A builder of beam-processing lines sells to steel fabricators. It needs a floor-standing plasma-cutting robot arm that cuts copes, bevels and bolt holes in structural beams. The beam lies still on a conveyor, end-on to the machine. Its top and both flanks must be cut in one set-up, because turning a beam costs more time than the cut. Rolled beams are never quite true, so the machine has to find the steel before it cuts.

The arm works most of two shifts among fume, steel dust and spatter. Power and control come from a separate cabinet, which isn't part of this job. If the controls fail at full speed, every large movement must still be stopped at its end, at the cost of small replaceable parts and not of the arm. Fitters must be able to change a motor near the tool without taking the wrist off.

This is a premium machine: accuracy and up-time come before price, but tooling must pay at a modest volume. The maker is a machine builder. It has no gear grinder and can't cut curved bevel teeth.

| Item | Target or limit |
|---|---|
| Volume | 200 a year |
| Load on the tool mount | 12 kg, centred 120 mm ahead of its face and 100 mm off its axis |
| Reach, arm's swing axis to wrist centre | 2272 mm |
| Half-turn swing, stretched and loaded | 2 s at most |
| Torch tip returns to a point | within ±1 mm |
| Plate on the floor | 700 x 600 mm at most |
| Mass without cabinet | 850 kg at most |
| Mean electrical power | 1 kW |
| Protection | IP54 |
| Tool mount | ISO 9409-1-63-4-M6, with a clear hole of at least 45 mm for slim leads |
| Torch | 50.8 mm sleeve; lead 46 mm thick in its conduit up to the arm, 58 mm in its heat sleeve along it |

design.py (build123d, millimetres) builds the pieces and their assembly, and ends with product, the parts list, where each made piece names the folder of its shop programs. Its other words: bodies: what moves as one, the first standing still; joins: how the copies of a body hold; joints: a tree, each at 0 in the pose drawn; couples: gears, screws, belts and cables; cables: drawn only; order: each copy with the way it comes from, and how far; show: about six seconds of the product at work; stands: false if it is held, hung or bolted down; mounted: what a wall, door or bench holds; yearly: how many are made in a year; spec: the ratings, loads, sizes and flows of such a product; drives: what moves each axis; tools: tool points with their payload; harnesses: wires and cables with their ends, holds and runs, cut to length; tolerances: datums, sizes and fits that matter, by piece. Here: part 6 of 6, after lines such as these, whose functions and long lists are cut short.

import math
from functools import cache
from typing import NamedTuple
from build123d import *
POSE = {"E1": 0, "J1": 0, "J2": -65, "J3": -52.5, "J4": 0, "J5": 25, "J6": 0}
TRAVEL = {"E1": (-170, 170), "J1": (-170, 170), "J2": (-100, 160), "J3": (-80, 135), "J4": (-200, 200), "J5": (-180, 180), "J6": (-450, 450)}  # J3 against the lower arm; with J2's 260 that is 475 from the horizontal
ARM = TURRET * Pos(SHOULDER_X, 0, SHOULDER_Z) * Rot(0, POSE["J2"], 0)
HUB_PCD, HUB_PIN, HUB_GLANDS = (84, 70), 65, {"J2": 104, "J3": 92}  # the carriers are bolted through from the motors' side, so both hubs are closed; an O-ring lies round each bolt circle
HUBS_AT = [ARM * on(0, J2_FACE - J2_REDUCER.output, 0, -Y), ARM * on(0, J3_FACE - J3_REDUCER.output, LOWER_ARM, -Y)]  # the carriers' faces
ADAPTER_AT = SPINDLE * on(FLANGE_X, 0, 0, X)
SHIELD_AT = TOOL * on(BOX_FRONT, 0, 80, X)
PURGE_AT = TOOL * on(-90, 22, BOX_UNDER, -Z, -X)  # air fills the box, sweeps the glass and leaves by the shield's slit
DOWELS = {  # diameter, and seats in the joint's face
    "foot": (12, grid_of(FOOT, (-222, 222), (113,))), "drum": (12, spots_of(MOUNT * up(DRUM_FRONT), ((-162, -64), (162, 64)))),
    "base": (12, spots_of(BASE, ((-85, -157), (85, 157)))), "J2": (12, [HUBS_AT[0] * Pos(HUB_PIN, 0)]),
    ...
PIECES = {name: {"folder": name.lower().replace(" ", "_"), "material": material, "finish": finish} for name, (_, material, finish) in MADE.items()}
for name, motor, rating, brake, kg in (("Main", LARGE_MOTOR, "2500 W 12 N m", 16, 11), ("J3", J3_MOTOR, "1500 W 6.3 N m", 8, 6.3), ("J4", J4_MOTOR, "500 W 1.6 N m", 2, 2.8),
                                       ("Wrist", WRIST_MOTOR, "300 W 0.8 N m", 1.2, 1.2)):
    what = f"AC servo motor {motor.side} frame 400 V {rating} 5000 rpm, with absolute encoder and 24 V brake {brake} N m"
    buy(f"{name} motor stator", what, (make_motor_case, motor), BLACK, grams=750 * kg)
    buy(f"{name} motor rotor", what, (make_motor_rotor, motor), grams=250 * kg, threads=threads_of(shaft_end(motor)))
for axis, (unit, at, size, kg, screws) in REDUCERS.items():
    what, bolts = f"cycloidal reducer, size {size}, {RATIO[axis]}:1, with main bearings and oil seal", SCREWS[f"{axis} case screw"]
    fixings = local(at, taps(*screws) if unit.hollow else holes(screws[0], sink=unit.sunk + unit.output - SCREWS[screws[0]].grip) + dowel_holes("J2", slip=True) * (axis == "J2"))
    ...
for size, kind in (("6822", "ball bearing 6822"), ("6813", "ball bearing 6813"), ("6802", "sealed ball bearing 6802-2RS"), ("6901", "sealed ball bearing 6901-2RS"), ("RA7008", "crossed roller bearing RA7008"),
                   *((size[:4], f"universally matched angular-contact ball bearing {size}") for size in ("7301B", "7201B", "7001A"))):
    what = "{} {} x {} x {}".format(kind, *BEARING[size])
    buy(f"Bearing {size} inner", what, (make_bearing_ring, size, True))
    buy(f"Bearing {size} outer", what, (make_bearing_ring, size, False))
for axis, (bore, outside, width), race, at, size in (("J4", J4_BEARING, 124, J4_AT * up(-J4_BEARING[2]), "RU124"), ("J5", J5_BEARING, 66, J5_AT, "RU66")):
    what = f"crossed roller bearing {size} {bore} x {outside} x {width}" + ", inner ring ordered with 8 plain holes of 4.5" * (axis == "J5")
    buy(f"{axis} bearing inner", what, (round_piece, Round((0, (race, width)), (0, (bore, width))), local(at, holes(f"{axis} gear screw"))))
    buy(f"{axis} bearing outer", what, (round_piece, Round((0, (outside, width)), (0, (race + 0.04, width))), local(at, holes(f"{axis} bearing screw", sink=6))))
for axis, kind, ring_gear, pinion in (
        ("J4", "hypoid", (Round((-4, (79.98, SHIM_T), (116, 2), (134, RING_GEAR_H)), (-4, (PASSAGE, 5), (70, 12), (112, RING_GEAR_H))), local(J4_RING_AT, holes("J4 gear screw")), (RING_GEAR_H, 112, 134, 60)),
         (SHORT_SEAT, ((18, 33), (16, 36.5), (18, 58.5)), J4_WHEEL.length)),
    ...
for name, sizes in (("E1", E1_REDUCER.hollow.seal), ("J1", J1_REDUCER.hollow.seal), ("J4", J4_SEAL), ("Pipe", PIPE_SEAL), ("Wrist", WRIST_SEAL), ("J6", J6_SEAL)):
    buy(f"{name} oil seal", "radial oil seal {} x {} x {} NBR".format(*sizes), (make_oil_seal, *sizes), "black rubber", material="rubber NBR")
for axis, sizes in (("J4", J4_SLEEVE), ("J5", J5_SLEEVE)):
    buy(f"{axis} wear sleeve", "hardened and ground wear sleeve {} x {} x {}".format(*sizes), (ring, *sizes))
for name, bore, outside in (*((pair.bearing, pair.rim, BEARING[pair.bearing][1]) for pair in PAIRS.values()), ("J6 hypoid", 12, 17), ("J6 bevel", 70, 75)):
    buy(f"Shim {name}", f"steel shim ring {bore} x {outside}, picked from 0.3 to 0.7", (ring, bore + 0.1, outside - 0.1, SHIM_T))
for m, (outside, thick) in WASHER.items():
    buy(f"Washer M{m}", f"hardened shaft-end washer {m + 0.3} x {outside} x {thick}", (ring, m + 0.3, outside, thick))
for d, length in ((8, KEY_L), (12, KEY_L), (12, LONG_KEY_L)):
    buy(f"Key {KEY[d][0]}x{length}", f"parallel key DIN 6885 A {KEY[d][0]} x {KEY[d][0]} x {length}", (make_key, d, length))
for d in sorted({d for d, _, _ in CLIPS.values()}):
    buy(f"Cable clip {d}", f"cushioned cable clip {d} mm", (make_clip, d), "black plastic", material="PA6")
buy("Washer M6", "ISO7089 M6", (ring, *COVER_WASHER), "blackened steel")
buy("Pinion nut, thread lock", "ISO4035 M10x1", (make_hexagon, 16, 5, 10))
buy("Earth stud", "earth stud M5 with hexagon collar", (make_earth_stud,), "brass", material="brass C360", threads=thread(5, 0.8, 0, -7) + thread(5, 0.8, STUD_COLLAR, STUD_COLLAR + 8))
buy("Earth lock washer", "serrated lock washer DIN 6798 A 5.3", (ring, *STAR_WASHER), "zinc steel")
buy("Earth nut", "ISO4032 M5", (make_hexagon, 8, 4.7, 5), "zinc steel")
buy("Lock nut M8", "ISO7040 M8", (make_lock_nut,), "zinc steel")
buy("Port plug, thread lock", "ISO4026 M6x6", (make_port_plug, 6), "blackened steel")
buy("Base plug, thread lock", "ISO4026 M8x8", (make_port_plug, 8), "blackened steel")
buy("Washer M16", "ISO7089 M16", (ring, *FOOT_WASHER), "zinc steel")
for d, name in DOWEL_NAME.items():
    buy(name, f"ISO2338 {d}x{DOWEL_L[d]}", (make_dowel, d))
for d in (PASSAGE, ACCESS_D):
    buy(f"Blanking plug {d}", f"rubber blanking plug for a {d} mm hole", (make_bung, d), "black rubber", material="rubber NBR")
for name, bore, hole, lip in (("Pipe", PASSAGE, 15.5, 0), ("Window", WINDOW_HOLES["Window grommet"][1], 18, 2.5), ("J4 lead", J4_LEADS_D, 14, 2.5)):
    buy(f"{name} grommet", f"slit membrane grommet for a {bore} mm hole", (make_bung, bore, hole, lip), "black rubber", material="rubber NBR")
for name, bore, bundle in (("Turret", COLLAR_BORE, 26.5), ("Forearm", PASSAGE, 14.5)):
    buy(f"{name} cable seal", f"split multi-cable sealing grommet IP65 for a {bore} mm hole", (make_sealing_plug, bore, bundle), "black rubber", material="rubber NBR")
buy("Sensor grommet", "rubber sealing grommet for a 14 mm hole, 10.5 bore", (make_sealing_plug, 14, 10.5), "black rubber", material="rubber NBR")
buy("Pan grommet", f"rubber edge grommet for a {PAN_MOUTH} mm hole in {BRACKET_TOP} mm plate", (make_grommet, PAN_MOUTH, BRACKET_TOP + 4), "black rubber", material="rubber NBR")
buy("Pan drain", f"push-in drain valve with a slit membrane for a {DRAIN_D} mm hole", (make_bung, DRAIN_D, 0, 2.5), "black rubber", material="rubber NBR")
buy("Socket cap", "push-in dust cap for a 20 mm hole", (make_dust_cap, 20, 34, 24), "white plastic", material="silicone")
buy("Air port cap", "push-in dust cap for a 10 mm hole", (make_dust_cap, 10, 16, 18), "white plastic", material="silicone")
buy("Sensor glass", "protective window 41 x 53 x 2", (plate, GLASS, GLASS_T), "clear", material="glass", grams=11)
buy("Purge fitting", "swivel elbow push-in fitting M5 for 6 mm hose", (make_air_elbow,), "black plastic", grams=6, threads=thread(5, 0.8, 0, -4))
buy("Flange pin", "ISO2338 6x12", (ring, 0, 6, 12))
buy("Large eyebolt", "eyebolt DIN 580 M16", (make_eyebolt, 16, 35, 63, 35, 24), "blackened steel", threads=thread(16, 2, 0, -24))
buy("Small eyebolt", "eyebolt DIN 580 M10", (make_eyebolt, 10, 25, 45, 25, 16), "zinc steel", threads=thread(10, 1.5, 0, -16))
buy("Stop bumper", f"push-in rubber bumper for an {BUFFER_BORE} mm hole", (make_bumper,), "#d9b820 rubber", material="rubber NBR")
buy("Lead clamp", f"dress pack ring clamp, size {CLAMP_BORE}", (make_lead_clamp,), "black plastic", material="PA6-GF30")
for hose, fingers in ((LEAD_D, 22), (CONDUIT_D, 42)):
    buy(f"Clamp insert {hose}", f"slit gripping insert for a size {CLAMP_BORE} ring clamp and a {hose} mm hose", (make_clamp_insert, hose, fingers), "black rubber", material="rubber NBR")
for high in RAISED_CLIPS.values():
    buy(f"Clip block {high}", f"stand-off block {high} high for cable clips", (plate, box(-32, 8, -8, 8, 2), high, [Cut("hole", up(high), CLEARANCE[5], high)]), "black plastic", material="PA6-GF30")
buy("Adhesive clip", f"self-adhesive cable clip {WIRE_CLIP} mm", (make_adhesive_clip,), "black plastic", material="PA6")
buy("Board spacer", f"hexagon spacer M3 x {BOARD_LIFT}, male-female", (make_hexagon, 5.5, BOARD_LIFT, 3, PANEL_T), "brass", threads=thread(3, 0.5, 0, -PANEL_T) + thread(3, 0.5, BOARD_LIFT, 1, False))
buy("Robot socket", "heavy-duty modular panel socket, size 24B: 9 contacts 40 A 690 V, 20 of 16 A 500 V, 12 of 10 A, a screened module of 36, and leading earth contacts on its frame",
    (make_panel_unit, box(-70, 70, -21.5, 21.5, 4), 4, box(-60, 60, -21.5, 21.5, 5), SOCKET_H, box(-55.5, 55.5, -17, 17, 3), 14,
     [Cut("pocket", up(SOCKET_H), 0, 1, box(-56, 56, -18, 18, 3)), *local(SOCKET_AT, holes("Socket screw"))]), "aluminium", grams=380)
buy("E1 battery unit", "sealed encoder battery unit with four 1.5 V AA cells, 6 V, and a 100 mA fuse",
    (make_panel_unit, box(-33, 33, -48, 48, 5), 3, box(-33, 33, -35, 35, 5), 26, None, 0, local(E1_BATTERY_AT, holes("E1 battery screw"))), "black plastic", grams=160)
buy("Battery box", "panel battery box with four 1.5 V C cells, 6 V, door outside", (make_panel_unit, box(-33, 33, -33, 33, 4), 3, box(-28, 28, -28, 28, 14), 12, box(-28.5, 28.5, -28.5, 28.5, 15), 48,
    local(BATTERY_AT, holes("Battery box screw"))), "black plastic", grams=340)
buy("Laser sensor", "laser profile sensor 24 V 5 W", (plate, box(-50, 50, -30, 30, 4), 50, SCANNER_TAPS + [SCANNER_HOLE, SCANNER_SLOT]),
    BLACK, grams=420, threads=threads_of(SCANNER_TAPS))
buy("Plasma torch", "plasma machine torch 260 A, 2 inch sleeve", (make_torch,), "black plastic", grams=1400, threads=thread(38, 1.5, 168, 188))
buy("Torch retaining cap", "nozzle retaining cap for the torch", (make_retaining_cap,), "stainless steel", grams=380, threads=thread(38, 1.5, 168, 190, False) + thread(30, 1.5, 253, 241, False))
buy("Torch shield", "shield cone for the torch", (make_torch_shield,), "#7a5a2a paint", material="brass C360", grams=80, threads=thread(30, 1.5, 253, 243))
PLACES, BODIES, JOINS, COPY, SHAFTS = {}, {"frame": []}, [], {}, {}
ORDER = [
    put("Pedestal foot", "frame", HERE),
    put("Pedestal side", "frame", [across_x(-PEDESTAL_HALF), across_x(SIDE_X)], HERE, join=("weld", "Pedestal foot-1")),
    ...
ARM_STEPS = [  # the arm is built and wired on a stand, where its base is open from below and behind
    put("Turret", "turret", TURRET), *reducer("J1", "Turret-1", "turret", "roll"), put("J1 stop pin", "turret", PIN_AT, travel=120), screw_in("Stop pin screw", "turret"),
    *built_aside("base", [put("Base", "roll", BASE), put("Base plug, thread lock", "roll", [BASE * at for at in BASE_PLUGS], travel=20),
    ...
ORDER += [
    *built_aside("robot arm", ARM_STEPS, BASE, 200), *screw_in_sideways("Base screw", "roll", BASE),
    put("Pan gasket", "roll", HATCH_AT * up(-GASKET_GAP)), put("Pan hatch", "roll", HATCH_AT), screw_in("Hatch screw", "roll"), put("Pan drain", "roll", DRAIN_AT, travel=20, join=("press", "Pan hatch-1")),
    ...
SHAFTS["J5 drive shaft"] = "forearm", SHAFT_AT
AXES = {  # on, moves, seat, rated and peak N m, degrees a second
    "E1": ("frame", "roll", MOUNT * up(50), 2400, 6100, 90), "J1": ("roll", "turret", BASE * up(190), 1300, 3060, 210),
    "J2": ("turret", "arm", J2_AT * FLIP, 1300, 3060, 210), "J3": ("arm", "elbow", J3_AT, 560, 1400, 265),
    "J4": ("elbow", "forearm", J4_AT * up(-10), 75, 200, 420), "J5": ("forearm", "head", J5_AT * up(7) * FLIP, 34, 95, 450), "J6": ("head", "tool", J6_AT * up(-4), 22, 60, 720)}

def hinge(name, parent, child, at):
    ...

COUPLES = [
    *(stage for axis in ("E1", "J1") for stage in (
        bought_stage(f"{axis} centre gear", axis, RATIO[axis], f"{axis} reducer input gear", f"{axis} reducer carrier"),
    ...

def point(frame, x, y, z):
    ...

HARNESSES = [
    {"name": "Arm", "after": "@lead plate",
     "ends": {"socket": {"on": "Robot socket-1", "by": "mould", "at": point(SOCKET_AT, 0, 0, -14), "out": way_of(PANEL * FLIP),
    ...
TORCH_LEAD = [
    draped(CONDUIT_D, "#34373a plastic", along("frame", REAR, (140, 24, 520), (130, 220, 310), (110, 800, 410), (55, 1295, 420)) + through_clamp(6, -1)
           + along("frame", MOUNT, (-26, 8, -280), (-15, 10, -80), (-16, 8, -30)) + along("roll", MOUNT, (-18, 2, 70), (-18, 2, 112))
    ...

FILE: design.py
product = {
    "name": "Seven-axis plasma cutting robot arm, 12 kg, 2272 mm reach",
    "yearly": 200,
    "pieces": PIECES,
    "bodies": BODIES,
    "joins": JOINS,
    "joints": [hinge(axis, *AXES[axis][:3]) | {"range": [end - POSE[axis] for end in TRAVEL[axis]]} for axis in AXES] + [hinge(body, link, body, at) for body, (link, at) in SHAFTS.items()],
    "couples": COUPLES,
    "drives": [{"joint": axis, "by": [COPY[f"{axis} stator"], COPY[f"{axis} rotor"]], "rated": rated, "peak": peak, "speed": speed, "brake": True} | ({"with": "J5"} if axis == "J6" else {})
               for axis, (*_, rated, peak, speed) in AXES.items()],
    "tools": [{"on": "Tool flange-1", "at": ADAPTER_AT.position, "payload_kg": 12}],
    "harnesses": HARNESSES,
    # Supply rails, all but the 6 V from the cabinet, whose two-channel stop circuit cuts the amplifiers and drops the brakes:
    #   400 V three-phase from one amplifier an axis, lasting and peak: E1, J1, J2 10 and 24 A; J3 7 and 18 A; J4 3 and 8 A; J5, J6 2 and 5 A, each by a screened cable of its own
    #   24 V brakes, 0.9 A at most each, by two cores beside these; 5 V encoders, 0.2 A each, by cables whose screens have contacts of their own
    #   6 V from the battery box through the battery board and its 100 mA fuse, under 1 mA, by a twisted pair in each encoder cable of the arm; E1's has its own battery unit
    #   Protective earth to every motor, through the socket's leading contacts to its housing, the panel and the base, from there to the lower arm, and by a wire of its own to the positioner's frame
    # J1 to J6 come through the positioner to the robot socket; E1 has two cables of its own. Arc current, gas and the sensor's 24 V run in the torch lead.
    "cables": TORCH_LEAD,
    "order": ORDER,
    "show": [{"move": {"J2": 35, "J3": 12, "J5": 55}, "seconds": 1.2},
             {"move": {"J1": -14, "J4": -18, "J6": 25}, "seconds": 0.8},
             {"move": {"J1": 14, "J4": 18, "J6": -25}, "seconds": 1.6, "steady": True},
             {"move": {"E1": 35, "J1": 0, "J2": 75, "J3": 102, "J4": 40, "J5": 45, "J6": 0}, "seconds": 1.6},
             {"move": dict.fromkeys(AXES, 0), "seconds": 1.6}],
    "tolerances": {"Lower arm": {"features": [{"at": point(ARM.inverse() * HUBS_AT[0], HUB_PIN, 0, 8), "d": DOWELS["J2"][0], "position": 0.05}]}},
    "stands": False,
    "mounted": ["Pedestal foot-1"],
    "spec": {"grams": 735000,  # the arm's 250 kg, and 485 kg for positioner, bracket, pedestal and tool, by their volumes
             "flows": [{"of": "air", "bar": 0.3, "in": point(PURGE_AT, 12, 0, 8), "out": point(SHIELD_AT, 9, 11, 1), "bore": 1.2}],
             "watts": 1000, "ip": 54},  # gear rooms, base and the wrist motors' room are sealed; the turret and elbow covers only guard sealed motors and plugs
}
